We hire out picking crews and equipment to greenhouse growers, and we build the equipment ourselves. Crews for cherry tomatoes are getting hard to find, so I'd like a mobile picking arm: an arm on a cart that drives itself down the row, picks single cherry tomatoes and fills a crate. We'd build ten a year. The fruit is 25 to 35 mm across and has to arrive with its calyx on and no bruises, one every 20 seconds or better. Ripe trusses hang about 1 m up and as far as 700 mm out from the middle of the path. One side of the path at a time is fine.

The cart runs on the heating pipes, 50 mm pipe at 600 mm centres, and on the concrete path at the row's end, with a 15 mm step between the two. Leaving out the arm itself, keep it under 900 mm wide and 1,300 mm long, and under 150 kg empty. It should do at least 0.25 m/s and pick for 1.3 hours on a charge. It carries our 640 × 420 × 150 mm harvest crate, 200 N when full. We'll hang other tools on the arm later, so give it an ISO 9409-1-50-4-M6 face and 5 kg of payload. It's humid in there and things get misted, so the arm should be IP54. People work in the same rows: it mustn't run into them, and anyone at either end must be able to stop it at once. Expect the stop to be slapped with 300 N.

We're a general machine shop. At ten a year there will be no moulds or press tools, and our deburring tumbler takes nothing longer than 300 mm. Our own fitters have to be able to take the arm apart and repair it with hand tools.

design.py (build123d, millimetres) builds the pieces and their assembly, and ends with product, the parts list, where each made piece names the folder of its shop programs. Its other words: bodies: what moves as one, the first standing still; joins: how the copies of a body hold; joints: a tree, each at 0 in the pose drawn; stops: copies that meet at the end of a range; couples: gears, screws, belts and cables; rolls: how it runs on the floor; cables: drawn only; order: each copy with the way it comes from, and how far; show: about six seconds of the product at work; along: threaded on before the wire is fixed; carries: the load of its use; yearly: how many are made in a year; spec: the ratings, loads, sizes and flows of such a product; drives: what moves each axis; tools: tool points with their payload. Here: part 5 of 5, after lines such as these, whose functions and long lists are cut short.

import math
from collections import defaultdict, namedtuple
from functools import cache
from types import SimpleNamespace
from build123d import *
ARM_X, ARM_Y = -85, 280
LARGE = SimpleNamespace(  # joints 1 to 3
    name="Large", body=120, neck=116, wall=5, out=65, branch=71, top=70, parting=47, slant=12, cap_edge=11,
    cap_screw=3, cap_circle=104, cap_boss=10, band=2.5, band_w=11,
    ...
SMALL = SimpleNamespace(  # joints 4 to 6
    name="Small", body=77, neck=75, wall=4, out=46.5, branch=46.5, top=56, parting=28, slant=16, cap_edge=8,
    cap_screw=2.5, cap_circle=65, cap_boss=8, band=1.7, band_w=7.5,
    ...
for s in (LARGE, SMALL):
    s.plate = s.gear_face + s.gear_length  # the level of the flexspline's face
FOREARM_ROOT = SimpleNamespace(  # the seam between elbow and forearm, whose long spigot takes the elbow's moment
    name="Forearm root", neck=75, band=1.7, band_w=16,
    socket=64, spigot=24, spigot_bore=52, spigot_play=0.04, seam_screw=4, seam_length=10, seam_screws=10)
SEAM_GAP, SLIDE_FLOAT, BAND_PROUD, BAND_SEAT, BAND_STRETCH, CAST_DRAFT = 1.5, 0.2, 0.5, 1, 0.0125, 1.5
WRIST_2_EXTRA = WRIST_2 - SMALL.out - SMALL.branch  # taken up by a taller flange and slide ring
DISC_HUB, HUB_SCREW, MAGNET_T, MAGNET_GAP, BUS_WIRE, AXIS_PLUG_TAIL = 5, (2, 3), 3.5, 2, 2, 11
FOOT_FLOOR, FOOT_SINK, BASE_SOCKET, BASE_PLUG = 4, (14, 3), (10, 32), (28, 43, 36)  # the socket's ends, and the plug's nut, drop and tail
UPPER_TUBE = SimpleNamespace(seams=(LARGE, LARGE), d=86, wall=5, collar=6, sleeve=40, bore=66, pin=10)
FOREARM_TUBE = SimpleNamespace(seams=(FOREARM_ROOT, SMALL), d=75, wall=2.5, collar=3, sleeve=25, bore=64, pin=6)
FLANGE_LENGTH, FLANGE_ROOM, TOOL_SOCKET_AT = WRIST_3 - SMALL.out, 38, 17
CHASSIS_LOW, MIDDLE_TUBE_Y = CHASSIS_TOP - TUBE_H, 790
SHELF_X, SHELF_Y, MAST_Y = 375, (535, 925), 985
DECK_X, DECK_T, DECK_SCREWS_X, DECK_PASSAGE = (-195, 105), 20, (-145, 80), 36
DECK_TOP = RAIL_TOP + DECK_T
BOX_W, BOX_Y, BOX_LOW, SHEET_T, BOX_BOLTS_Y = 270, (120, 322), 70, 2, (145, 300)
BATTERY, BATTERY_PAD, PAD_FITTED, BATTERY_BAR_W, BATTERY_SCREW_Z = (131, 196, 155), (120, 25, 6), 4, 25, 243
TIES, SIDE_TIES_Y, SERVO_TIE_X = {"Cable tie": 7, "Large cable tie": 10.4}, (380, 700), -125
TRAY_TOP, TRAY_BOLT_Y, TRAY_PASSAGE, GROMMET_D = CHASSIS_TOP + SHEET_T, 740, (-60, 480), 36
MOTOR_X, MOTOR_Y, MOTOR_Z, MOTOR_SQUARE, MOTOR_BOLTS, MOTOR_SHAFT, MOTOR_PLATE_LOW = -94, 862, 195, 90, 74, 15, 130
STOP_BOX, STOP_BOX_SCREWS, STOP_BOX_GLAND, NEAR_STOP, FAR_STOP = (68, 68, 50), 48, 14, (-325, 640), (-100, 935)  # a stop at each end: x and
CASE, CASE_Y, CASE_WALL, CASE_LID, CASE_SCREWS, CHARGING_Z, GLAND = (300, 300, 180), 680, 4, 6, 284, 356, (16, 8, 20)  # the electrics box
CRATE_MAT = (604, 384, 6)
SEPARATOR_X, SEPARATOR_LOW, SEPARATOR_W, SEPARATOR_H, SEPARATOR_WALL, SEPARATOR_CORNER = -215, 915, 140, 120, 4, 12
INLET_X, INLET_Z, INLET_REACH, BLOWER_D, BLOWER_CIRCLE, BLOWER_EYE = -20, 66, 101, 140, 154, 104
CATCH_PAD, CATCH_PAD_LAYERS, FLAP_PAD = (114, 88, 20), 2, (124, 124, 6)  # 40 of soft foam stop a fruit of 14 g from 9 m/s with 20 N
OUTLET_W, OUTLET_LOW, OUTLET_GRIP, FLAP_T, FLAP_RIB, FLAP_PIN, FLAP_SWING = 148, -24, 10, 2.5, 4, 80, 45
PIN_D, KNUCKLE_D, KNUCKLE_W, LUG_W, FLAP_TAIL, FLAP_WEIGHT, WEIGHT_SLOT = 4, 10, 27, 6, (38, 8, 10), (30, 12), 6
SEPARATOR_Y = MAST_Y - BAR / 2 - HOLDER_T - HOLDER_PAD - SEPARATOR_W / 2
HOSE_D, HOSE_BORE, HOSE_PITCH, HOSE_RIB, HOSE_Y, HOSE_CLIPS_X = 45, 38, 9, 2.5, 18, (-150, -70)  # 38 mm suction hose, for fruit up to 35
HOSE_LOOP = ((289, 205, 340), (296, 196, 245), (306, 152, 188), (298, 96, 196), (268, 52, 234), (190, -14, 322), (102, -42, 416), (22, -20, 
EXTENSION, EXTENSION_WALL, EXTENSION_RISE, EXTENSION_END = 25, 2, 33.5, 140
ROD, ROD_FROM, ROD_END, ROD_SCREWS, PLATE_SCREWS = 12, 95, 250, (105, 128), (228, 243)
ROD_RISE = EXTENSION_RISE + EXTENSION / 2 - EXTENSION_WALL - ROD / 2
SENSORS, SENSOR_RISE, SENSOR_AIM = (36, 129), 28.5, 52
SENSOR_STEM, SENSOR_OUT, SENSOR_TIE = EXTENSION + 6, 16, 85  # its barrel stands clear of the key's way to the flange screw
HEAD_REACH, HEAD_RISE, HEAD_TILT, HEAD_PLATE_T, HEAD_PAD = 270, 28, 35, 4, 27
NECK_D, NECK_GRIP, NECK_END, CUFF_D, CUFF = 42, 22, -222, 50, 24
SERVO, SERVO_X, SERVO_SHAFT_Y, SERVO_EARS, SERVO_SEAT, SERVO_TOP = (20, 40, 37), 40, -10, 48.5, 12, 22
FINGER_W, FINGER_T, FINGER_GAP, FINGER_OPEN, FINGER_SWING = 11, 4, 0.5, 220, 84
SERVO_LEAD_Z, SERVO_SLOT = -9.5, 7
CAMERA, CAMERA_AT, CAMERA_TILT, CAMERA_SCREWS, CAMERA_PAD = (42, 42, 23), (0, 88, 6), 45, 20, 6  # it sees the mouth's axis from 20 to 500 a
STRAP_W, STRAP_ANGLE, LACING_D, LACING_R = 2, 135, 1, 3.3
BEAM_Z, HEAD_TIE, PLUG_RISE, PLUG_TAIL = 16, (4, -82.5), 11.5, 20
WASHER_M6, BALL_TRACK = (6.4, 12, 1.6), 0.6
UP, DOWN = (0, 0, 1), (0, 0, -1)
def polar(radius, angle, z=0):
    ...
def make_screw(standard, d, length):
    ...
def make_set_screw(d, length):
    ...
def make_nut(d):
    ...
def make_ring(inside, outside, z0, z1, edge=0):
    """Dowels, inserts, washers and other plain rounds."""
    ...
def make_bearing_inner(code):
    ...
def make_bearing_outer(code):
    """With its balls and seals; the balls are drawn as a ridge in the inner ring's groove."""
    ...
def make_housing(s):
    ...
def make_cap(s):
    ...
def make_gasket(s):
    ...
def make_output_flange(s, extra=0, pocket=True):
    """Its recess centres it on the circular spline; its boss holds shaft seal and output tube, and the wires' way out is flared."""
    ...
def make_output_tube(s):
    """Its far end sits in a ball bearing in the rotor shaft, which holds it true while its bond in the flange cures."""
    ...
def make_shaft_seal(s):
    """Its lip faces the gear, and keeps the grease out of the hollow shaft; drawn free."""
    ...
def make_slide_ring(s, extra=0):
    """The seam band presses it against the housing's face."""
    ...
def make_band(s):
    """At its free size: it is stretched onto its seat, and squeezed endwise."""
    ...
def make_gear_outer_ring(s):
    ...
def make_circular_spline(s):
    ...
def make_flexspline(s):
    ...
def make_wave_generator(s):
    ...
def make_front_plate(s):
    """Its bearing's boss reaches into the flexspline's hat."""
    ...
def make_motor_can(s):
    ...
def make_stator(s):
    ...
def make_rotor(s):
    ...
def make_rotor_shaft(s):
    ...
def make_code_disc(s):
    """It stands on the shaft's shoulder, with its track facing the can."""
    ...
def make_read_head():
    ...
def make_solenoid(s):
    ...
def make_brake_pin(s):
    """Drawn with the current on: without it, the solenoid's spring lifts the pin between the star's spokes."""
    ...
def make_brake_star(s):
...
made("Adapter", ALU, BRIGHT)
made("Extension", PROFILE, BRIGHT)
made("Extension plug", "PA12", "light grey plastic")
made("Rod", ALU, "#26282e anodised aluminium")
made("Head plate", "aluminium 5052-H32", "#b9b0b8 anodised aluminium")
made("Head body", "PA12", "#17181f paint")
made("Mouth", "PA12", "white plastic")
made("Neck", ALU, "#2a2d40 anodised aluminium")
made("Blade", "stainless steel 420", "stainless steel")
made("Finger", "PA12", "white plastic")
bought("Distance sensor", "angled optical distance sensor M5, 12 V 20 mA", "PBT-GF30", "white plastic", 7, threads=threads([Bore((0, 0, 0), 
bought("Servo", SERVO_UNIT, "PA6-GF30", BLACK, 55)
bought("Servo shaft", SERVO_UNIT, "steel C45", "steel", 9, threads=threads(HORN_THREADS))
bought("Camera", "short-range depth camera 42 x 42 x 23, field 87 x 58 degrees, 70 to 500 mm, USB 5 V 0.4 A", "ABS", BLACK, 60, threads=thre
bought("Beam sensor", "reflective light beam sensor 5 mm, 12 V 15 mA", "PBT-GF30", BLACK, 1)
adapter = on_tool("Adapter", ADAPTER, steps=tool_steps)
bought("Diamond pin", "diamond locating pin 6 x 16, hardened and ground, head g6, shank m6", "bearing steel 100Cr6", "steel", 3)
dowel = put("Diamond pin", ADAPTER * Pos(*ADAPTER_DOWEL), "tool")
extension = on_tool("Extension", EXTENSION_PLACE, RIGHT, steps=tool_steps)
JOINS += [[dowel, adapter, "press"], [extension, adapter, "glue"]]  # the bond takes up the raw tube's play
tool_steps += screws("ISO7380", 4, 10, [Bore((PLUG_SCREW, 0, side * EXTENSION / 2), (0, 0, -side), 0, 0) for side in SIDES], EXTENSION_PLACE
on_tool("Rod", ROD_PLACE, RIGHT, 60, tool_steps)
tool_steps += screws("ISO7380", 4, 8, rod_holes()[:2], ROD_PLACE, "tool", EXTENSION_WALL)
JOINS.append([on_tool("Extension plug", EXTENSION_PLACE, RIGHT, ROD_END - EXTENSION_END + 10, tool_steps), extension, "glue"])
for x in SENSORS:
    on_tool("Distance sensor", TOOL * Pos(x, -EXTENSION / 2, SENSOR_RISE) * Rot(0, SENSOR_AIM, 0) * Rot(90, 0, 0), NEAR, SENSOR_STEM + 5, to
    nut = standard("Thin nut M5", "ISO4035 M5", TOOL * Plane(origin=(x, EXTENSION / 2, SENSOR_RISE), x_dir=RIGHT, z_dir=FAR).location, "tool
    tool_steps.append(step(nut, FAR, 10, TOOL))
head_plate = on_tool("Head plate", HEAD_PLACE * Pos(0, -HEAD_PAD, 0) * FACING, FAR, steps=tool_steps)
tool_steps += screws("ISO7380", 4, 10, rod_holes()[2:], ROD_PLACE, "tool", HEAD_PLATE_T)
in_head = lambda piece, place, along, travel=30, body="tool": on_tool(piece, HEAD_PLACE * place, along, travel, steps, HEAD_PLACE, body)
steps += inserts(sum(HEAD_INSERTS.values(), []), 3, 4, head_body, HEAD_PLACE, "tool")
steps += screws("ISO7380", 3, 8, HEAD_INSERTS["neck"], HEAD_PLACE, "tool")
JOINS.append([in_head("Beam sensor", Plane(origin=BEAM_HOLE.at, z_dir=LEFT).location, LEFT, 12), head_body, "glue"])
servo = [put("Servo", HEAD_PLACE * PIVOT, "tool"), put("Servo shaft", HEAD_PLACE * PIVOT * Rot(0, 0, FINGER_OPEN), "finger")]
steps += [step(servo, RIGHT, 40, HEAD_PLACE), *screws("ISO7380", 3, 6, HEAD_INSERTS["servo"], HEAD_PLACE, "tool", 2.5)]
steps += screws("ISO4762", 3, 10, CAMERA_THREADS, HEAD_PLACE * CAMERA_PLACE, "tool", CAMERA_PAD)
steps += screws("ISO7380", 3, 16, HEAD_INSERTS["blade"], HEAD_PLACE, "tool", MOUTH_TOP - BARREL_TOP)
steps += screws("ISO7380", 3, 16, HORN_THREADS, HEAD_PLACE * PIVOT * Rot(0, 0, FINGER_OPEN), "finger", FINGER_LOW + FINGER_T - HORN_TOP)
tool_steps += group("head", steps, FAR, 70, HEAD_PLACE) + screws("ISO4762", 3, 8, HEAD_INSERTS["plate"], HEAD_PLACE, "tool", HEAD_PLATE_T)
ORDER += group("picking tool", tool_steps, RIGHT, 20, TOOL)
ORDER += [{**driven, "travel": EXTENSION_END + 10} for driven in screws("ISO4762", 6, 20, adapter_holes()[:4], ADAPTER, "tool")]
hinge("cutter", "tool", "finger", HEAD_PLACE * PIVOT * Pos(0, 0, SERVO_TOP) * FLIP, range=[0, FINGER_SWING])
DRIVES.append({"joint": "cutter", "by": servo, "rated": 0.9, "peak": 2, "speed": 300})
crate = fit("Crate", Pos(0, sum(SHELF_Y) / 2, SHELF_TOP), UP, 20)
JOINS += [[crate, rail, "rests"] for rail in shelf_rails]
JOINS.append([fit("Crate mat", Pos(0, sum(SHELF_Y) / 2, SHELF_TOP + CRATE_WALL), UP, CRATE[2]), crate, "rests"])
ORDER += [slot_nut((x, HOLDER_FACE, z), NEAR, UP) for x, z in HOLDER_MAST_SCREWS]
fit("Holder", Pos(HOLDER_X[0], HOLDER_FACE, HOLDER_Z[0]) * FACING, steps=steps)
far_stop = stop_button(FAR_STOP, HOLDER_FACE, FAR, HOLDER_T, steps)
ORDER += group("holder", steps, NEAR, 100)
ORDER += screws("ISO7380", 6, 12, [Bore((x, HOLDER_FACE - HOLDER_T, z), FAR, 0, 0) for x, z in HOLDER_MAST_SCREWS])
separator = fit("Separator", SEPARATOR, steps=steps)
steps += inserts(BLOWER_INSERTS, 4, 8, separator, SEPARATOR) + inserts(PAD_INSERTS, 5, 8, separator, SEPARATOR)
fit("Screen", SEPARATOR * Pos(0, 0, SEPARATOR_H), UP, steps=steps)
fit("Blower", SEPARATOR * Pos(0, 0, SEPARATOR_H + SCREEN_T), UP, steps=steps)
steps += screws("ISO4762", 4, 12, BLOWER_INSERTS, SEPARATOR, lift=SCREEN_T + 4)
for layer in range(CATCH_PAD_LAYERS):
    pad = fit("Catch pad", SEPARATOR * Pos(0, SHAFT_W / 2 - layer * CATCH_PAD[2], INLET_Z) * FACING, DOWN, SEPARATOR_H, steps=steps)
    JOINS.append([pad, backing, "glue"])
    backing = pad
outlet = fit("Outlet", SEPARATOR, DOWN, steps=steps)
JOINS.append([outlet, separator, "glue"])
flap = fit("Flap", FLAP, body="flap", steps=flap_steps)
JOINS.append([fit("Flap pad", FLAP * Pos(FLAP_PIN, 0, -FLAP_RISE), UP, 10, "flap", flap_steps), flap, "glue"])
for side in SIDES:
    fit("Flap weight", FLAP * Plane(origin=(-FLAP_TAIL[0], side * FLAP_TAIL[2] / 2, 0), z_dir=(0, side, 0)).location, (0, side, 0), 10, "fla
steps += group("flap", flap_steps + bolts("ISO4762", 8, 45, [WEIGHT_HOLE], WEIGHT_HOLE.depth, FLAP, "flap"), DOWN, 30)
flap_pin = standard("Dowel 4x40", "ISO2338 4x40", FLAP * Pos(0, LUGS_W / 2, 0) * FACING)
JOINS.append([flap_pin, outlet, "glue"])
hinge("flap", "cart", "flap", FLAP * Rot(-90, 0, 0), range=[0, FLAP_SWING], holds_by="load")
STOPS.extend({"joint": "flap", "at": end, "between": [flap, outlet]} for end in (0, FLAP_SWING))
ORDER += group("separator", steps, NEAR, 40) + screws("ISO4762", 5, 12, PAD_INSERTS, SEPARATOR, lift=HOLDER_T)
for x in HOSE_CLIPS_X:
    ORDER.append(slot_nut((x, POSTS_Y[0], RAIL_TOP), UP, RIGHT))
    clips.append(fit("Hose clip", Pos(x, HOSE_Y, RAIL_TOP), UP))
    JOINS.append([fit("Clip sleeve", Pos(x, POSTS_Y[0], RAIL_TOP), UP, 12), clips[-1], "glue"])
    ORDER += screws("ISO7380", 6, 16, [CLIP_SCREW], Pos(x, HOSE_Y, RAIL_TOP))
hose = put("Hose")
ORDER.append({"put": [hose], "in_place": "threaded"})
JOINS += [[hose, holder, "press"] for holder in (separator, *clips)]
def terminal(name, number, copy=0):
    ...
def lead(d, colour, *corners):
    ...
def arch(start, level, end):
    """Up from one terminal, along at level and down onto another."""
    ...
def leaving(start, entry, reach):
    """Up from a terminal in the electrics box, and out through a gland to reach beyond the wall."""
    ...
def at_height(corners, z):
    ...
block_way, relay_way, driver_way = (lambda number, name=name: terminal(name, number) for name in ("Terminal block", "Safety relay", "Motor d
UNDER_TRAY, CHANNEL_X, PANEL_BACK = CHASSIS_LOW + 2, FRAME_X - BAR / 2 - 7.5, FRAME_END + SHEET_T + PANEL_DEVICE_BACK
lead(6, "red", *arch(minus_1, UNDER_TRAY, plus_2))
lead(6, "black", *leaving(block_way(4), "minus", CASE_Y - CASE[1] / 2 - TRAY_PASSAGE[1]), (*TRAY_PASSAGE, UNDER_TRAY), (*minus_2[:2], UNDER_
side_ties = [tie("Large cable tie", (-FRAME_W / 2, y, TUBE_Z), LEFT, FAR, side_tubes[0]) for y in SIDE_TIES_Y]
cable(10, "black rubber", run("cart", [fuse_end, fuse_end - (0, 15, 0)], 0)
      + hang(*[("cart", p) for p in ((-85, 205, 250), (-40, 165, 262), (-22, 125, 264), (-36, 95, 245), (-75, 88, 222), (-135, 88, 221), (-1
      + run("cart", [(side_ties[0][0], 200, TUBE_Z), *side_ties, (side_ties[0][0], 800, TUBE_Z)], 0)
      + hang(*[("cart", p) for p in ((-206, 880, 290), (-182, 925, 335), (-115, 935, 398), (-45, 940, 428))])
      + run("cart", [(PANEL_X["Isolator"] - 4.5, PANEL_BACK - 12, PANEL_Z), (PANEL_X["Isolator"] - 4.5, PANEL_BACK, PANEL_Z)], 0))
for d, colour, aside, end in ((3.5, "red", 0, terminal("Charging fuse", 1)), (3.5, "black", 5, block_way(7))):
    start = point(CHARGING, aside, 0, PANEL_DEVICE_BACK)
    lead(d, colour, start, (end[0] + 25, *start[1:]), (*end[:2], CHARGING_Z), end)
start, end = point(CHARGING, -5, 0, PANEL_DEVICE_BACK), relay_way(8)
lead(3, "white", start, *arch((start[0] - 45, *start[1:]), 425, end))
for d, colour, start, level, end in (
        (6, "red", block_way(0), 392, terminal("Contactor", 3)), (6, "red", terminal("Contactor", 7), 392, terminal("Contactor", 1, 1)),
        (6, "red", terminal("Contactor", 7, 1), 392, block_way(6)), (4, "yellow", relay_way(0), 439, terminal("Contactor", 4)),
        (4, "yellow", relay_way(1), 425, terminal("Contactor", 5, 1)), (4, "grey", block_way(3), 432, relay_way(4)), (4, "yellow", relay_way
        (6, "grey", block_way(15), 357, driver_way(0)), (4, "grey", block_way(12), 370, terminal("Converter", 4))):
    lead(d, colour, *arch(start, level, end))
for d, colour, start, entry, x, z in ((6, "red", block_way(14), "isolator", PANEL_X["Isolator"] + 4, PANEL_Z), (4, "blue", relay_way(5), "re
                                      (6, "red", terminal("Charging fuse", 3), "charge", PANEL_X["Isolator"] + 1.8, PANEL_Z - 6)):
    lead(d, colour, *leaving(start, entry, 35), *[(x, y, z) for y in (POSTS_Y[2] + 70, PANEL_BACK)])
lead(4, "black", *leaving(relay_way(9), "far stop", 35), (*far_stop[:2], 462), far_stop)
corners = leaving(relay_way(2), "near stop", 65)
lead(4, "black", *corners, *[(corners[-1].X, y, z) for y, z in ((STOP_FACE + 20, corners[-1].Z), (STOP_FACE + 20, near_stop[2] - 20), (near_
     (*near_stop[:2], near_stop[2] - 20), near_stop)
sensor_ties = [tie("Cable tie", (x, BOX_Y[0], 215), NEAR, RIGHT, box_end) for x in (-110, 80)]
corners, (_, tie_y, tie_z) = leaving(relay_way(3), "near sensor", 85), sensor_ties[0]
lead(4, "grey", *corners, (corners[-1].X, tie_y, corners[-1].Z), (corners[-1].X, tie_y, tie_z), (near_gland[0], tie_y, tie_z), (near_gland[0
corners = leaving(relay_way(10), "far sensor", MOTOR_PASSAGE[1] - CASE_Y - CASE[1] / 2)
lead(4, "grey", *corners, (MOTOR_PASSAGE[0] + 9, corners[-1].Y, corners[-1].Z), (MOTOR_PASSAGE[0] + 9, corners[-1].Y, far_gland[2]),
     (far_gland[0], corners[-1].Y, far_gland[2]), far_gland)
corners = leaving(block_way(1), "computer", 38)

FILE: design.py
lead(4, "grey", *corners, *arch(tuple(corners[-1]), 488, terminal("Vision computer", 17))[1:])
corners, end = leaving(driver_way(3), "driver", 38), terminal("Vision computer", 28)
spare = hank(Plane(origin=(end[0] + 38, end[1] + 15, 540), x_dir=LEFT, z_dir=NEAR).location, 38, 3, 5)
cable(4, "black rubber", run("cart", [*corners, at_height(corners, 560)], 13)
      + hang(*[("cart", p) for p in ((112, 490, 640), (120, 488, 700), (116, 466, 722), (116, 446, 698), (104, 446, 620))], *spare) + run("cart", [(*end[:2], 490), end], 0))
WRAP_SHELF = TRAY_TOP + WRAP_ROWS[-2][1]
for d, colour, corners, y in ((4, "black", leaving(terminal("Converter", 5), "servo", 32), 290), (8, "black", leaving(block_way(5), "arm", 62), 250),
                              (4, "black", leaving(relay_way(6), "arm stop", 62), 215)):
    along = [(x, y, corners[-1].Z) for x, y in ((CHANNEL_X, 468), (CHANNEL_X, 335), (WRAP_ROWS[-2][0], y))]
    lead(d, colour, *corners, *along, at_height(along, WRAP_SHELF))
start, end = terminal("Vision computer", 31), (WRAP_ROWS[-2][0], 185, WRAP_SHELF)
lead(4, "black", start, (*start[:2], 484), (CHANNEL_X, 400, 484), (CHANNEL_X, 385, 450), (CHANNEL_X, 325, 450), (*end[:2], 450), end)
# To the gear motor and the blower
for d, number, entry, aside in ((6, 8, "motor", 6), (4, 9, "brake", -7)):
    corners = leaving(driver_way(number), entry, MOTOR_PASSAGE[1] + aside - CASE_Y - CASE[1] / 2)
    lead(d, "black", *corners, at_height(corners, MOTOR_Z), (MOTOR_X + MOTOR_LENGTH, corners[-1].Y, MOTOR_Z))
corners, blower_z = leaving(driver_way(5), "blower", 45), SEPARATOR_LOW + SEPARATOR_H + BLOWER_H - 15
lead(5, "black", *corners, at_height(corners, 460), (-140, MAST_Y + 25, 460), (-140, MAST_Y + 25, blower_z), (SEPARATOR_X, MAST_Y + 25, blower_z),
     (SEPARATOR_X, SEPARATOR_Y + BLOWER_D / 2, blower_z))
# The arm's cable, and its wires from the base socket up the first output tube
start, (x, height, _) = point(DECK, BASE_PLUG[2], 0, -BASE_PLUG[1]), WRAP_ROWS[4]
lead(9, "black", start, (x, *start[1:]), (x, ARM_Y, TRAY_TOP + height))
for k, (colour, (d, row)) in enumerate(zip(WIRES, link_wires(LARGE))):
    cable(d, colour, run("cart", [(row, 0, level) for level in (BASE_SOCKET[0], FOOT_TOP)], 0, DECK) + backward(base.tube[k]))

# The head's leads loop outside the wrist, strapped to it; their slack hangs beside the frame and lies on the deck, 1.4 to 1.5 m from strap to tie. The sensors' leads end in the tool plug.
STRAP = AXIS_6 * Rot(0, 0, STRAP_ANGLE) * Pos(0, 0, SEAM_GAP + 1.5 - SMALL.out)
JOINS.append([strap := put("Wrist strap", STRAP, "wrist 2 link"), wrist_3.housing, "tie"])
WRIST_LOOP = (*[("tool", p) for p in ((392, 166, 855), (358, 158, 778), (299, 148, 755), (226, 130, 800), (186, 122, 868))],
              *[("wrist 2 link", point(STRAP, STRAP_EYE, along / 3, along)) for along in (-12, 0, 12)],
              ("wrist 2 link", (74, 146, 893)), ("wrist 2 link", (26, 130, 862)), ("wrist 1 link", (-3, 122, 789)))
SERVO_RUN = [("cart", p) for p in ((-27, 95, 710), (-63, 58, 618), (-112, 56, 563), (-160, 85, 545), (-215, 125, 530), (-262, 150, 470), (-275, 170, 330), (-275, 215, 230),
                                   (-275, 260, 330), (-262, 240, 480), (-215, 185, 545), (-160, 165, 560))]


def bundle(spots):
    """A frame at each spot of a free-hanging bundle, which keeps its leads side by side."""
    frames, out = [], Vector(NEAR)
    for body, at, way in hang(*spots):
        out = (out - Vector(way) * out.dot(Vector(way))).normalized()
        frames.append((body, Plane(origin=at, x_dir=out.cross(Vector(way)), z_dir=way).location))
    return frames


BUNDLE = bundle([*WRIST_LOOP, *SERVO_RUN])
in_bundle = lambda frames, across, out: [[body, point(frame, across, out, 0), heading(frame, *UP)] for body, frame in frames]
ORDER.append({"put": [strap], "in_place": "tied"})
for body, frame in (BUNDLE[3], BUNDLE[len(WRIST_LOOP) - 1]):  # two lacings keep the leads together where they hang free
    turns = frame * Pos(0, 0.5, -LACING_D)
    cable(LACING_D, BLACK, [[body, point(turns, *polar(LACING_R, a, LACING_D * a / 360)), heading(turns, *polar(1, a + 90))] for a in range(0, 721, 90)])
camera_end, TIE_Y = terminal("Vision computer", 27), -HEAD_PAD - HEAD_PLATE_T - tie_rise("Cable tie")
tie("Cable tie", (HEAD_TIE[0], -HEAD_PAD - HEAD_PLATE_T, HEAD_TIE[1]), NEAR, UP, head_plate, HEAD_PLACE, "tool")
servo_tie, camera_tie = (tie("Cable tie", (x, y, DECK_TOP - DECK_T / 2), outward, UP, deck) for x, y, outward in zip((SERVO_TIE_X, camera_end[0]), DECK_Y, (NEAR, FAR)))
through_tie = lambda across, out: [(HEAD_TIE[0] + across, TIE_Y - out, HEAD_TIE[1] + along) for along in (22, -14)]
camera_lead = run("tool", [*[point(CAMERA_PLACE, CAMERA[0] / 2 + out, 0, CAMERA[2] / 2) for out in (0, 22)], (37, 30, -66), (37, -30, -66), (12, -50, -36), *through_tie(0, 1.4)], 11, HEAD_PLACE)
for colour, by in (("#e0705a", -1.3), ("#8a4a3a", 0), ("#e8a060", 1.3)):  # the servo's supply, return and signal
    start = run("tool", [(SERVO_X + by, -SERVO[1] / 2 - SERVO_SHAFT_Y, SERVO_LEAD_Z), (SERVO_X + by, -40, SERVO_LEAD_Z), (12 + by, -40, -30), *through_tie(by, -1.2)], 10, HEAD_PLACE)
    end = (servo_tie[0], servo_tie[1] + by)
    cable(1.2, f"{colour} rubber", start + in_bundle(BUNDLE, by, -1.2) + run("cart", [(*end, DECK_TOP + 3), (*end, TRAY_TOP + WRAP_ROWS[1][1] - 0.3)], 0))
spare = hank(Plane(origin=(45, 290, DECK_TOP + 15), x_dir=LEFT, z_dir=DOWN).location, 45, 3, 4)
cable(3.5, "white rubber", camera_lead + in_bundle(BUNDLE[:len(WRIST_LOOP)], 0, 1.4) + hang(*[("cart", p) for p in ((18, 116, 715), (42, 175, 630), (22, 235, 560))], *spare, ("cart", (5, 350, 540)))
      + run("cart", [(*camera_tie[:2], DECK_TOP + 4), (*camera_tie[:2], 488), (*camera_end[:2], 488), camera_end], 12))
into_plug = lambda aside, rise: [(PLUG_TAIL - TOOL_SOCKET_AT + out, SMALL.neck / 2 + PLUG_RISE + aside, rise) for out in (18, 0)]
tie("Cable tie", (SENSOR_TIE, EXTENSION / 2, EXTENSION_RISE), FAR, RIGHT, extension, TOOL, "tool")
along_tube = lambda rise: [(SENSOR_TIE + along, EXTENSION / 2 + tie_rise("Cable tie"), EXTENSION_RISE + rise) for along in (15, -15)]
stems = [[(x, SENSOR_STEM - EXTENSION / 2 + out, SENSOR_RISE) for out in (0, 11)] for x in SENSORS]
beam = [point(HEAD_ON_TOOL, BEAM_HOLE.at[0] - out, 0, BEAM_Z) for out in (8, 20)]
for corners in ([*stems[0], *into_plug(-1, -1)], [*stems[1], *along_tube(-1), *into_plug(1, -1)], [*beam, (ROD_END - 70, 16, ROD_RISE), *along_tube(1), *into_plug(0, 1)]):
    cable(1.6, "black rubber", run("tool", corners, 5.2, TOOL))

cable(HOSE_D, "#1c1e2a plastic", [*run("tool", [(0, 0, NECK_END + CUFF - 5), (0, 0, NECK_END - 20)], 0, HEAD_PLACE), ["cart", list(HOSE_LOOP[0]), list(DOWN)]])
# The two trial tethers: data from the arm controller, and from the vision computer
cable(5, "#2c3044 rubber", hang(*[("cart", p) for p in ((-130, 94, 408), (-125, 45, 408), (-112, 0, 401), (-95, -30, 374), (-65, -42, 296), (-46, -45, 136), (-86, -80, 32),
                                                          (-140, -160, 3), (-100, -240, 3))]))
tether_tie = tie("Large cable tie", (-BOX_W / 2, BOX_MIDDLE, 135), LEFT, FAR, battery_box)
cable(8, "white rubber", run("cart", arch(terminal("Vision computer", 19), 496, (TRAY_PASSAGE[0] - 8, TRAY_PASSAGE[1] + 6, CHASSIS_LOW)), 25)
      + hang(*[("cart", p) for p in ((-78, 478, 205), (-125, 430, 155), (-156, 350, 138), (-153, 300, 135))])
      + run("cart", [(tether_tie[0], BOX_MIDDLE + along, tether_tie[2]) for along in (15, -15)], 0)
      + hang(*[("cart", p) for p in ((-160, 130, 133), (-185, 50, 130), (-196, 0, 123), (-200, -40, 88), (-195, -90, 36), (-150, -177, 5), (-170, -240, 5))]))


if __name__ == "__main__":
    assembly = Compound(children=[
        *copies("Front tube", make_chassis_tube("Front tube")),  # Front tube
        *copies("Short sleeve", make_sleeve("Short sleeve")),  # Short sleeve
        *copies("Long sleeve", make_sleeve("Long sleeve")),  # Long sleeve
        *copies("Side tube", make_chassis_tube("Side tube")),  # Side tube
        *copies("Middle tube", make_chassis_tube("Middle tube")),  # Middle tube
        *copies("Rear tube", make_chassis_tube("Rear tube")),  # Rear tube
        *copies("Hanger", make_hanger()),  # Hanger
        *copies("Motor plate", make_motor_plate()),  # Motor plate
        *copies("Scanner plate", make_scanner_plate()),  # Scanner plate
        *copies("Tube plug", make_tube_plug()),  # Tube plug
        *copies("Back plate", make_back_plate()),  # Back plate
        *copies("Upright", make_upright()),  # Upright
        *copies("Top angle", make_top_angle()),  # Top angle
        *copies("Near axle", make_near_axle()),  # Near axle
        *copies("Lock nut M8", make_nut(8)),  # Lock nut M8
        *copies("Cap screw M8x45", make_screw("ISO4762", 8, 45)),  # Cap screw M8x45
        *copies("Gear motor", make_gear_motor()),  # Gear motor
        *copies("Gear motor shaft", make_gear_motor_shaft()),  # Gear motor shaft
        *copies("Washer M6", make_ring(*WASHER_M6[:2], 0, WASHER_M6[2])),  # Washer M6
        *copies("Cap screw M6x16", make_screw("ISO4762", 6, 16)),  # Cap screw M6x16
        *copies("Motor sprocket", make_sprocket("Motor sprocket")),  # Motor sprocket
        *copies("Set screw M6x8", make_set_screw(6, 8)),  # Set screw M6x8
        *copies("Drive axle", make_drive_axle()),  # Drive axle
        *copies("Sprocket key", make_key("Sprocket key")),  # Sprocket key
        *copies("Axle sprocket", make_sprocket("Axle sprocket")),  # Axle sprocket
        *copies("Bearing flange", make_bearing_flange()),  # Bearing flange
        *copies("Bearing insert", make_bearing_insert()),  # Bearing insert
        *copies("Lock nut M10", make_nut(10)),  # Lock nut M10
        *copies("Cap screw M10x35", make_screw("ISO4762", 10, 35)),  # Cap screw M10x35
        *copies("Chain", make_chain()),  # Chain
        *copies("Chain guard", make_strip("Chain guard")),  # Chain guard
        *copies("Inner cheek", make_cheek(inner=True)),  # Inner cheek
        *copies("Outer cheek", make_cheek(inner=False)),  # Outer cheek
        *copies("Wheel key", make_key("Wheel key")),  # Wheel key
        *copies("Drive wheel", make_drive_wheel()),  # Drive wheel
        *copies("Drive tyre", make_drive_tyre()),  # Drive tyre
        *copies("End washer", make_end_washer()),  # End washer
        *copies("Cap screw M8x20", make_screw("ISO4762", 8, 20)),  # Cap screw M8x20
        *copies("Floor wheel", make_floor_wheel()),  # Floor wheel
        *copies("Floor tyre", make_floor_tyre()),  # Floor tyre
        *copies("Bearing 6204 inner ring", make_bearing_inner("6204")),  # Bearing 6204 inner ring
        *copies("Bearing 6204 outer ring", make_bearing_outer("6204")),  # Bearing 6204 outer ring
        *copies("Bearing spacer", make_bearing_spacer()),  # Bearing spacer
        *copies("Rail wheel", make_rail_wheel()),  # Rail wheel
        *copies("Button screw M6x35", make_screw("ISO7380", 6, 35)),  # Button screw M6x35
        *copies("Battery box", make_strip("Battery box")),  # Battery box
        *copies("Box end", make_box_end()),  # Box end
        *copies("Door bar", make_door_bar()),  # Door bar
        *copies("Battery door", make_battery_door()),  # Battery door
        *copies("Battery pad", make_pad(BATTERY_PAD, 5)),  # Battery pad
        *copies("Battery", make_battery()),  # Battery
        *copies("Battery bar", make_strip("Battery bar")),  # Battery bar
        *copies("Lock nut M4", make_nut(4)),  # Lock nut M4
        *copies("Button screw M4x10", make_screw("ISO7380", 4, 10)),  # Button screw M4x10
        *copies("Main fuse", make_main_fuse()),  # Main fuse
        *copies("Button screw M6x20", make_screw("ISO7380", 6, 20)),  # Button screw M6x20
        *copies("Button screw M6x8", make_screw("ISO7380", 6, 8)),  # Button screw M6x8
        *copies("Tray", make_tray()),  # Tray
        *copies("Grommet", make_grommet()),  # Grommet
        *copies("Clinch nut M5", make_clinch_nut()),  # Clinch nut M5
        *copies("Button screw M5x10", make_screw("ISO7380", 5, 10)),  # Button screw M5x10
        *copies("Mounting plate", make_mounting_plate()),  # Mounting plate
        *copies("Electrics box", make_electrics_box()),  # Electrics box
        *copies("Electrics lid", make_electrics_lid()),  # Electrics lid
        *copies("Cable gland", make_gland()),  # Cable gland
        *copies("Button screw M4x12", make_screw("ISO7380", 4, 12)),  # Button screw M4x12
        *copies("Button screw M4x16", make_screw("ISO7380", 4, 16)),  # Button screw M4x16
        *copies("Arm controller", make_arm_controller()),  # Arm controller
        *copies("Button screw M4x8", make_screw("ISO7380", 4, 8)),  # Button screw M4x8
        *copies("Vision computer", make_unit("Vision computer")),  # Vision computer
        *copies("Contactor", make_unit("Contactor")),  # Contactor
        *copies("Safety relay", make_unit("Safety relay")),  # Safety relay
        *copies("Converter", make_unit("Converter")),  # Converter
        *copies("Terminal block", make_unit("Terminal block")),  # Terminal block
        *copies("Motor driver", make_unit("Motor driver")),  # Motor driver
        *copies("Charging fuse", make_unit("Charging fuse")),  # Charging fuse
        *copies("Charging socket", make_panel_device("Charging socket")),  # Charging socket
        *copies("Panel nut", make_panel_nut()),  # Panel nut
        *copies("Cap screw M8x40", make_screw("ISO4762", 8, 40)),  # Cap screw M8x40
        *copies("Post", make_profile("Post")),  # Post
        *copies("Button screw M8x45", make_screw("ISO7380", 8, 45)),  # Button screw M8x45
        *copies("Outer rail", make_profile("Outer rail")),  # Outer rail
        *copies("End cap", make_end_cap()),  # End cap
        *copies("Slot nut", make_slot_nut()),  # Slot nut
        *copies("Corner bracket", make_corner_bracket()),  # Corner bracket
        *copies("Button screw M6x12", make_screw("ISO7380", 6, 12)),  # Button screw M6x12
        *copies("Button screw M8x20", make_screw("ISO7380", 8, 20)),  # Button screw M8x20
        *copies("Left top rail", make_profile("Left top rail")),  # Left top rail
        *copies("Cross rail", make_profile("Cross rail")),  # Cross rail
        *copies("Right top rail", make_profile("Right top rail")),  # Right top rail
        *copies("Mast", make_profile("Mast")),  # Mast
        *copies("Shelf post", make_profile("Shelf post")),  # Shelf post
        *copies("Shelf rail", make_profile("Shelf rail")),  # Shelf rail
        *copies("Shelf side", make_profile("Shelf side")),  # Shelf side
        *copies("Switch panel", make_switch_panel()),  # Switch panel
        *copies("Aisle sensor", make_aisle_sensor()),  # Aisle sensor
        *copies("Isolator", make_panel_device("Isolator")),  # Isolator
        *copies("Reset button", make_panel_device("Reset button")),  # Reset button
        *copies("Stop button", make_panel_device("Stop button")),  # Stop button
        *copies("Stop box", make_stop_box()),  # Stop box
        *copies("Stop plate", make_stop_plate()),  # Stop plate
        *copies("Handle", make_handle()),  # Handle
        *copies("Deck", make_deck()),  # Deck
        *copies("Cap screw M6x20", make_screw("ISO4762", 6, 20)),  # Cap screw M6x20
        *copies("Dowel 8x20", make_ring(0, 8, 0, 20, 0.6)),  # Dowel 8x20
        *copies("Large motor can", make_motor_can(LARGE)),  # Large motor can
        *copies("Large stator", make_stator(LARGE)),  # Large stator
        *copies("Large front plate", make_front_plate(LARGE)),  # Large front plate
        *copies("Large crossed roller ring", make_gear_outer_ring(LARGE)),  # Large crossed roller ring
        *copies("Large flexspline", make_flexspline(LARGE)),  # Large flexspline
        *copies("Large rotor shaft", make_rotor_shaft(LARGE)),  # Large rotor shaft
        *copies("Large rotor", make_rotor(LARGE)),  # Large rotor
        *copies("Large wave generator", make_wave_generator(LARGE)),  # Large wave generator
        *copies("Large code disc", make_code_disc(LARGE)),  # Large code disc
        *copies("Large brake collar", make_brake_collar(LARGE)),  # Large brake collar
        *copies("Large wave washer", make_wave_washer(LARGE)),  # Large wave washer
        *copies("Large circlip", make_circlip(LARGE)),  # Large circlip
        *copies("Large brake star", make_brake_star(LARGE)),  # Large brake star
        *copies("Large circular spline", make_circular_spline(LARGE)),  # Large circular spline
        *copies("Large output flange", make_output_flange(LARGE)),  # Large output flange
        *copies("Large output tube", make_output_tube(LARGE)),  # Large output tube

        *copies("Large magnet ring", make_magnet_ring(LARGE)),  # Large magnet ring
        *copies("Large shaft seal", make_shaft_seal(LARGE)),  # Large shaft seal
        *copies("Bearing 6702 inner ring", make_bearing_inner("6702")),  # Bearing 6702 inner ring
        *copies("Bearing 6702 outer ring", make_bearing_outer("6702")),  # Bearing 6702 outer ring
        *copies("Large bearing spring", make_bearing_spring(LARGE)),  # Large bearing spring
        *copies("Large slide ring", make_slide_ring(LARGE)),  # Large slide ring
        *copies("Bearing 6805 inner ring", make_bearing_inner("6805")),  # Bearing 6805 inner ring
        *copies("Bearing 6805 outer ring", make_bearing_outer("6805")),  # Bearing 6805 outer ring
        *copies("Large housing", make_housing(LARGE)),  # Large housing
        *copies("Large cap", make_cap(LARGE)),  # Large cap
        *copies("Large cap gasket", make_gasket(LARGE)),  # Large cap gasket
        *copies("Encoder read head", make_read_head()),  # Encoder read head
        *copies("Large brake solenoid", make_solenoid(LARGE)),  # Large brake solenoid
        *copies("Large brake pin", make_brake_pin(LARGE)),  # Large brake pin
        *copies("Large board spacer", make_spacer(LARGE)),  # Large board spacer
        *copies("Large drive board", make_drive_board(LARGE)),  # Large drive board
        *copies("Cap screw M4x40", make_screw("ISO4762", 4, 40)),  # Cap screw M4x40
        *copies("Cap screw M4x16", make_screw("ISO4762", 4, 16)),  # Cap screw M4x16
        *copies("Cap screw M2x12", make_screw("ISO4762", 2, 12)),  # Cap screw M2x12
        *copies("Set screw M2x3", make_set_screw(*HUB_SCREW)),  # Set screw M2x3
        *copies("Cap screw M3x6", make_screw("ISO4762", 3, 6)),  # Cap screw M3x6
        *copies("Cap screw M3x12", make_screw("ISO4762", 3, 12)),  # Cap screw M3x12
        *copies("Small motor can", make_motor_can(SMALL)),  # Small motor can
        *copies("Small stator", make_stator(SMALL)),  # Small stator
        *copies("Small front plate", make_front_plate(SMALL)),  # Small front plate
        *copies("Small crossed roller ring", make_gear_outer_ring(SMALL)),  # Small crossed roller ring
        *copies("Small flexspline", make_flexspline(SMALL)),  # Small flexspline
        *copies("Small rotor shaft", make_rotor_shaft(SMALL)),  # Small rotor shaft
        *copies("Small rotor", make_rotor(SMALL)),  # Small rotor
        *copies("Small wave generator", make_wave_generator(SMALL)),  # Small wave generator
        *copies("Small code disc", make_code_disc(SMALL)),  # Small code disc
        *copies("Small brake collar", make_brake_collar(SMALL)),  # Small brake collar
        *copies("Small wave washer", make_wave_washer(SMALL)),  # Small wave washer
        *copies("Small circlip", make_circlip(SMALL)),  # Small circlip
        *copies("Small brake star", make_brake_star(SMALL)),  # Small brake star
        *copies("Small circular spline", make_circular_spline(SMALL)),  # Small circular spline
        *copies("Small output flange", make_output_flange(SMALL)),  # Small output flange
        *copies("Small output tube", make_output_tube(SMALL)),  # Small output tube
        *copies("Small magnet ring", make_magnet_ring(SMALL)),  # Small magnet ring
        *copies("Small shaft seal", make_shaft_seal(SMALL)),  # Small shaft seal
        *copies("Bearing MR128 inner ring", make_bearing_inner("MR128")),  # Bearing MR128 inner ring
        *copies("Bearing MR128 outer ring", make_bearing_outer("MR128")),  # Bearing MR128 outer ring
        *copies("Small bearing spring", make_bearing_spring(SMALL)),  # Small bearing spring
        *copies("Small slide ring", make_slide_ring(SMALL)),  # Small slide ring
        *copies("Bearing 6802 inner ring", make_bearing_inner("6802")),  # Bearing 6802 inner ring
        *copies("Bearing 6802 outer ring", make_bearing_outer("6802")),  # Bearing 6802 outer ring
        *copies("Small housing", make_housing(SMALL)),  # Small housing
        *copies("Small cap", make_cap(SMALL)),  # Small cap
        *copies("Small cap gasket", make_gasket(SMALL)),  # Small cap gasket
        *copies("Small brake solenoid", make_solenoid(SMALL)),  # Small brake solenoid
        *copies("Small brake pin", make_brake_pin(SMALL)),  # Small brake pin
        *copies("Small board spacer", make_spacer(SMALL)),  # Small board spacer
        *copies("Small drive board", make_drive_board(SMALL)),  # Small drive board
        *copies("Cap screw M3x30", make_screw("ISO4762", 3, 30)),  # Cap screw M3x30
        *copies("Cap screw M3x10", make_screw("ISO4762", 3, 10)),  # Cap screw M3x10
        *copies("Cap screw M2.5x6", make_screw("ISO4762", 2.5, 6)),  # Cap screw M2.5x6
        *copies("Cap screw M2.5x12", make_screw("ISO4762", 2.5, 12)),  # Cap screw M2.5x12
        *copies("Wrist 2 output flange", make_output_flange(SMALL, WRIST_2_EXTRA)),  # Wrist 2 output flange
        *copies("Wrist 2 slide ring", make_slide_ring(SMALL, WRIST_2_EXTRA)),  # Wrist 2 slide ring
        *copies("Foot", make_foot()),  # Foot
        *copies("Base socket", make_base_socket()),  # Base socket
        *copies("Base plug", make_base_plug()),  # Base plug
        *copies("Elbow", make_elbow()),  # Elbow
        *copies("Tool flange", make_tool_flange()),  # Tool flange
        *copies("Countersunk screw M4x14", make_screw("ISO10642", 4, 14)),  # Countersunk screw M4x14
        *copies("Large seam band", make_band(LARGE)),  # Large seam band
        *copies("Upper arm tube", make_link_tube(UPPER_TUBE)),  # Upper arm tube
        *copies("Upper arm tube end", make_tube_end(UPPER_TUBE, LARGE)),  # Upper arm tube end
        *copies("Dowel 4x10", make_ring(0, 4, 0, 10, 0.4)),  # Dowel 4x10
        *copies("Tube seam band", make_band(LARGE)),  # Tube seam band
        *copies("Forearm tube", make_link_tube(FOREARM_TUBE)),  # Forearm tube
        *copies("Forearm tube end", make_tube_end(FOREARM_TUBE, SMALL)),  # Forearm tube end
        *copies("Forearm root", make_tube_end(FOREARM_TUBE, FOREARM_ROOT)),  # Forearm root
        *copies("Dowel 4x6", make_ring(0, 4, 0, 6, 0.4)),  # Dowel 4x6
        *copies("Countersunk screw M4x10", make_screw("ISO10642", 4, 10)),  # Countersunk screw M4x10
        *copies("Forearm root seam band", make_band(FOREARM_ROOT)),  # Forearm root seam band
        *copies("Countersunk screw M2.5x10", make_screw("ISO10642", 2.5, 10)),  # Countersunk screw M2.5x10
        *copies("Small seam band", make_band(SMALL)),  # Small seam band
        *copies("Tool socket", make_tool_socket()),  # Tool socket
        *copies("Tool plug", make_tool_plug()),  # Tool plug
        *copies("Cap screw M8x25", make_screw("ISO4762", 8, 25)),  # Cap screw M8x25
        *copies("Adapter", make_adapter()),  # Adapter
        *copies("Diamond pin", make_diamond_pin()),  # Diamond pin
        *copies("Extension", make_extension()),  # Extension
        *copies("Distance sensor", make_distance_sensor()),  # Distance sensor
        *copies("Thin nut M5", make_nut(5)),  # Thin nut M5
        *copies("Rod", make_rod()),  # Rod
        *copies("Extension plug", make_extension_plug()),  # Extension plug
        *copies("Head plate", make_head_plate()),  # Head plate
        *copies("Head body", make_head_body()),  # Head body
        *copies("Insert M3x4", make_ring(3, 4, -4, 0)),  # Insert M3x4
        *copies("Neck", make_neck()),  # Neck
        *copies("Button screw M3x8", make_screw("ISO7380", 3, 8)),  # Button screw M3x8
        *copies("Beam sensor", make_beam_sensor()),  # Beam sensor
        *copies("Servo", make_servo()),  # Servo
        *copies("Servo shaft", make_servo_shaft()),  # Servo shaft
        *copies("Button screw M3x6", make_screw("ISO7380", 3, 6)),  # Button screw M3x6
        *copies("Camera", make_camera()),  # Camera
        *copies("Mouth", make_mouth()),  # Mouth
        *copies("Blade", make_blade()),  # Blade
        *copies("Button screw M3x16", make_screw("ISO7380", 3, 16)),  # Button screw M3x16
        *copies("Finger", make_finger()),  # Finger
        *copies("Cap screw M3x8", make_screw("ISO4762", 3, 8)),  # Cap screw M3x8
        *copies("Crate", make_crate()),  # Crate
        *copies("Crate mat", make_pad(CRATE_MAT)),  # Crate mat
        *copies("Holder", make_holder()),  # Holder
        *copies("Separator", make_separator()),  # Separator
        *copies("Insert M4x8", make_ring(4, 5, -8, 0)),  # Insert M4x8
        *copies("Insert M5x8", make_ring(5, 6, -8, 0)),  # Insert M5x8
        *copies("Screen", make_screen()),  # Screen
        *copies("Blower", make_blower()),  # Blower
        *copies("Cap screw M4x12", make_screw("ISO4762", 4, 12)),  # Cap screw M4x12
        *copies("Outlet", make_outlet()),  # Outlet
        *copies("Flap", make_flap()),  # Flap
        *copies("Flap pad", make_pad(FLAP_PAD)),  # Flap pad
        *copies("Flap weight", make_flap_weight()),  # Flap weight
        *copies("Catch pad", make_pad(CATCH_PAD)),  # Catch pad
        *copies("Dowel 4x40", make_ring(0, PIN_D, 0, LUGS_W, 0.4)),  # Dowel 4x40
        *copies("Cap screw M5x12", make_screw("ISO4762", 5, 12)),  # Cap screw M5x12
        *copies("Hose clip", make_hose_clip()),  # Hose clip
        *copies("Clip sleeve", make_clip_sleeve()),  # Clip sleeve
        *copies("Button screw M6x16", make_screw("ISO7380", 6, 16)),  # Button screw M6x16
        *copies("Hose", make_hose()),  # Hose
        *copies("Large cable tie", make_tie("Large cable tie")),  # Large cable tie
        *copies("Wrist strap", make_wrist_strap()),  # Wrist strap
        *copies("Cable tie", make_tie("Cable tie")),  # Cable tie
    ])

REST = dict.fromkeys(("base", "shoulder", "elbow", "wrist 1", "wrist 2", "wrist 3"), 0)

product = {
    "name": "Cherry tomato harvester: cart, six-axis arm and suction head",
    "yearly": 10,
    "pieces": PIECES, "bodies": BODIES, "joins": JOINS, "joints": JOINTS, "stops": STOPS, "couples": COUPLES, "drives": DRIVES, "cables": CABLES, "order": ORDER,
    "rolls": {"along": [0, 1, 0], "wheels": ROLLING, "driven_by": "drive axle"},
    "tools": [{"on": tool_flange, "at": point(FLANGE, 0, 0, 0), "payload_kg": 5}],
    "carries": [{"on": [crate], "newtons": 200}],
    "show": [
        {"move": {"drive axle": -170}, "seconds": 1.2},
        {"move": {"base": -18, "shoulder": -24, "elbow": 34, "wrist 1": -8, "wrist 2": 18, "wrist 3": 10}, "seconds": 1.5},
        {"move": {"shoulder": -26, "elbow": 42, "wrist 1": -2}, "seconds": 0.6},
        {"move": {"cutter": FINGER_SWING}, "seconds": 0.4},
        {"move": {"cutter": 0}, "seconds": 0.4},
        {"move": {"base": 14, "shoulder": -30, "elbow": 26, "wrist 1": -20, "wrist 2": -22, "wrist 3": -12}, "seconds": 1.3},
        {"move": {"cutter": FINGER_SWING}, "seconds": 0.4},
        {"move": {**REST, "cutter": 0, "flap": FLAP_SWING}, "seconds": 1},
        {"move": {"flap": 0}, "seconds": 0.3}],
    "spec": {"grams": 115000, "volts": 24, "watts": 420, "run_hours": 1.3,
             "loads": [{"on": "Stop plate-1", "newtons": 300, "way": [0, 1, 0], "at": [NEAR_STOP[0], STOP_FACE, NEAR_STOP[1]]}],  # a hard slap on the near stop
             "work": [{"drive": "cutter", "by": "motor", "out": "cutter", "travel": FINGER_SWING, "newtons": 700, "rated": 900}]},
}
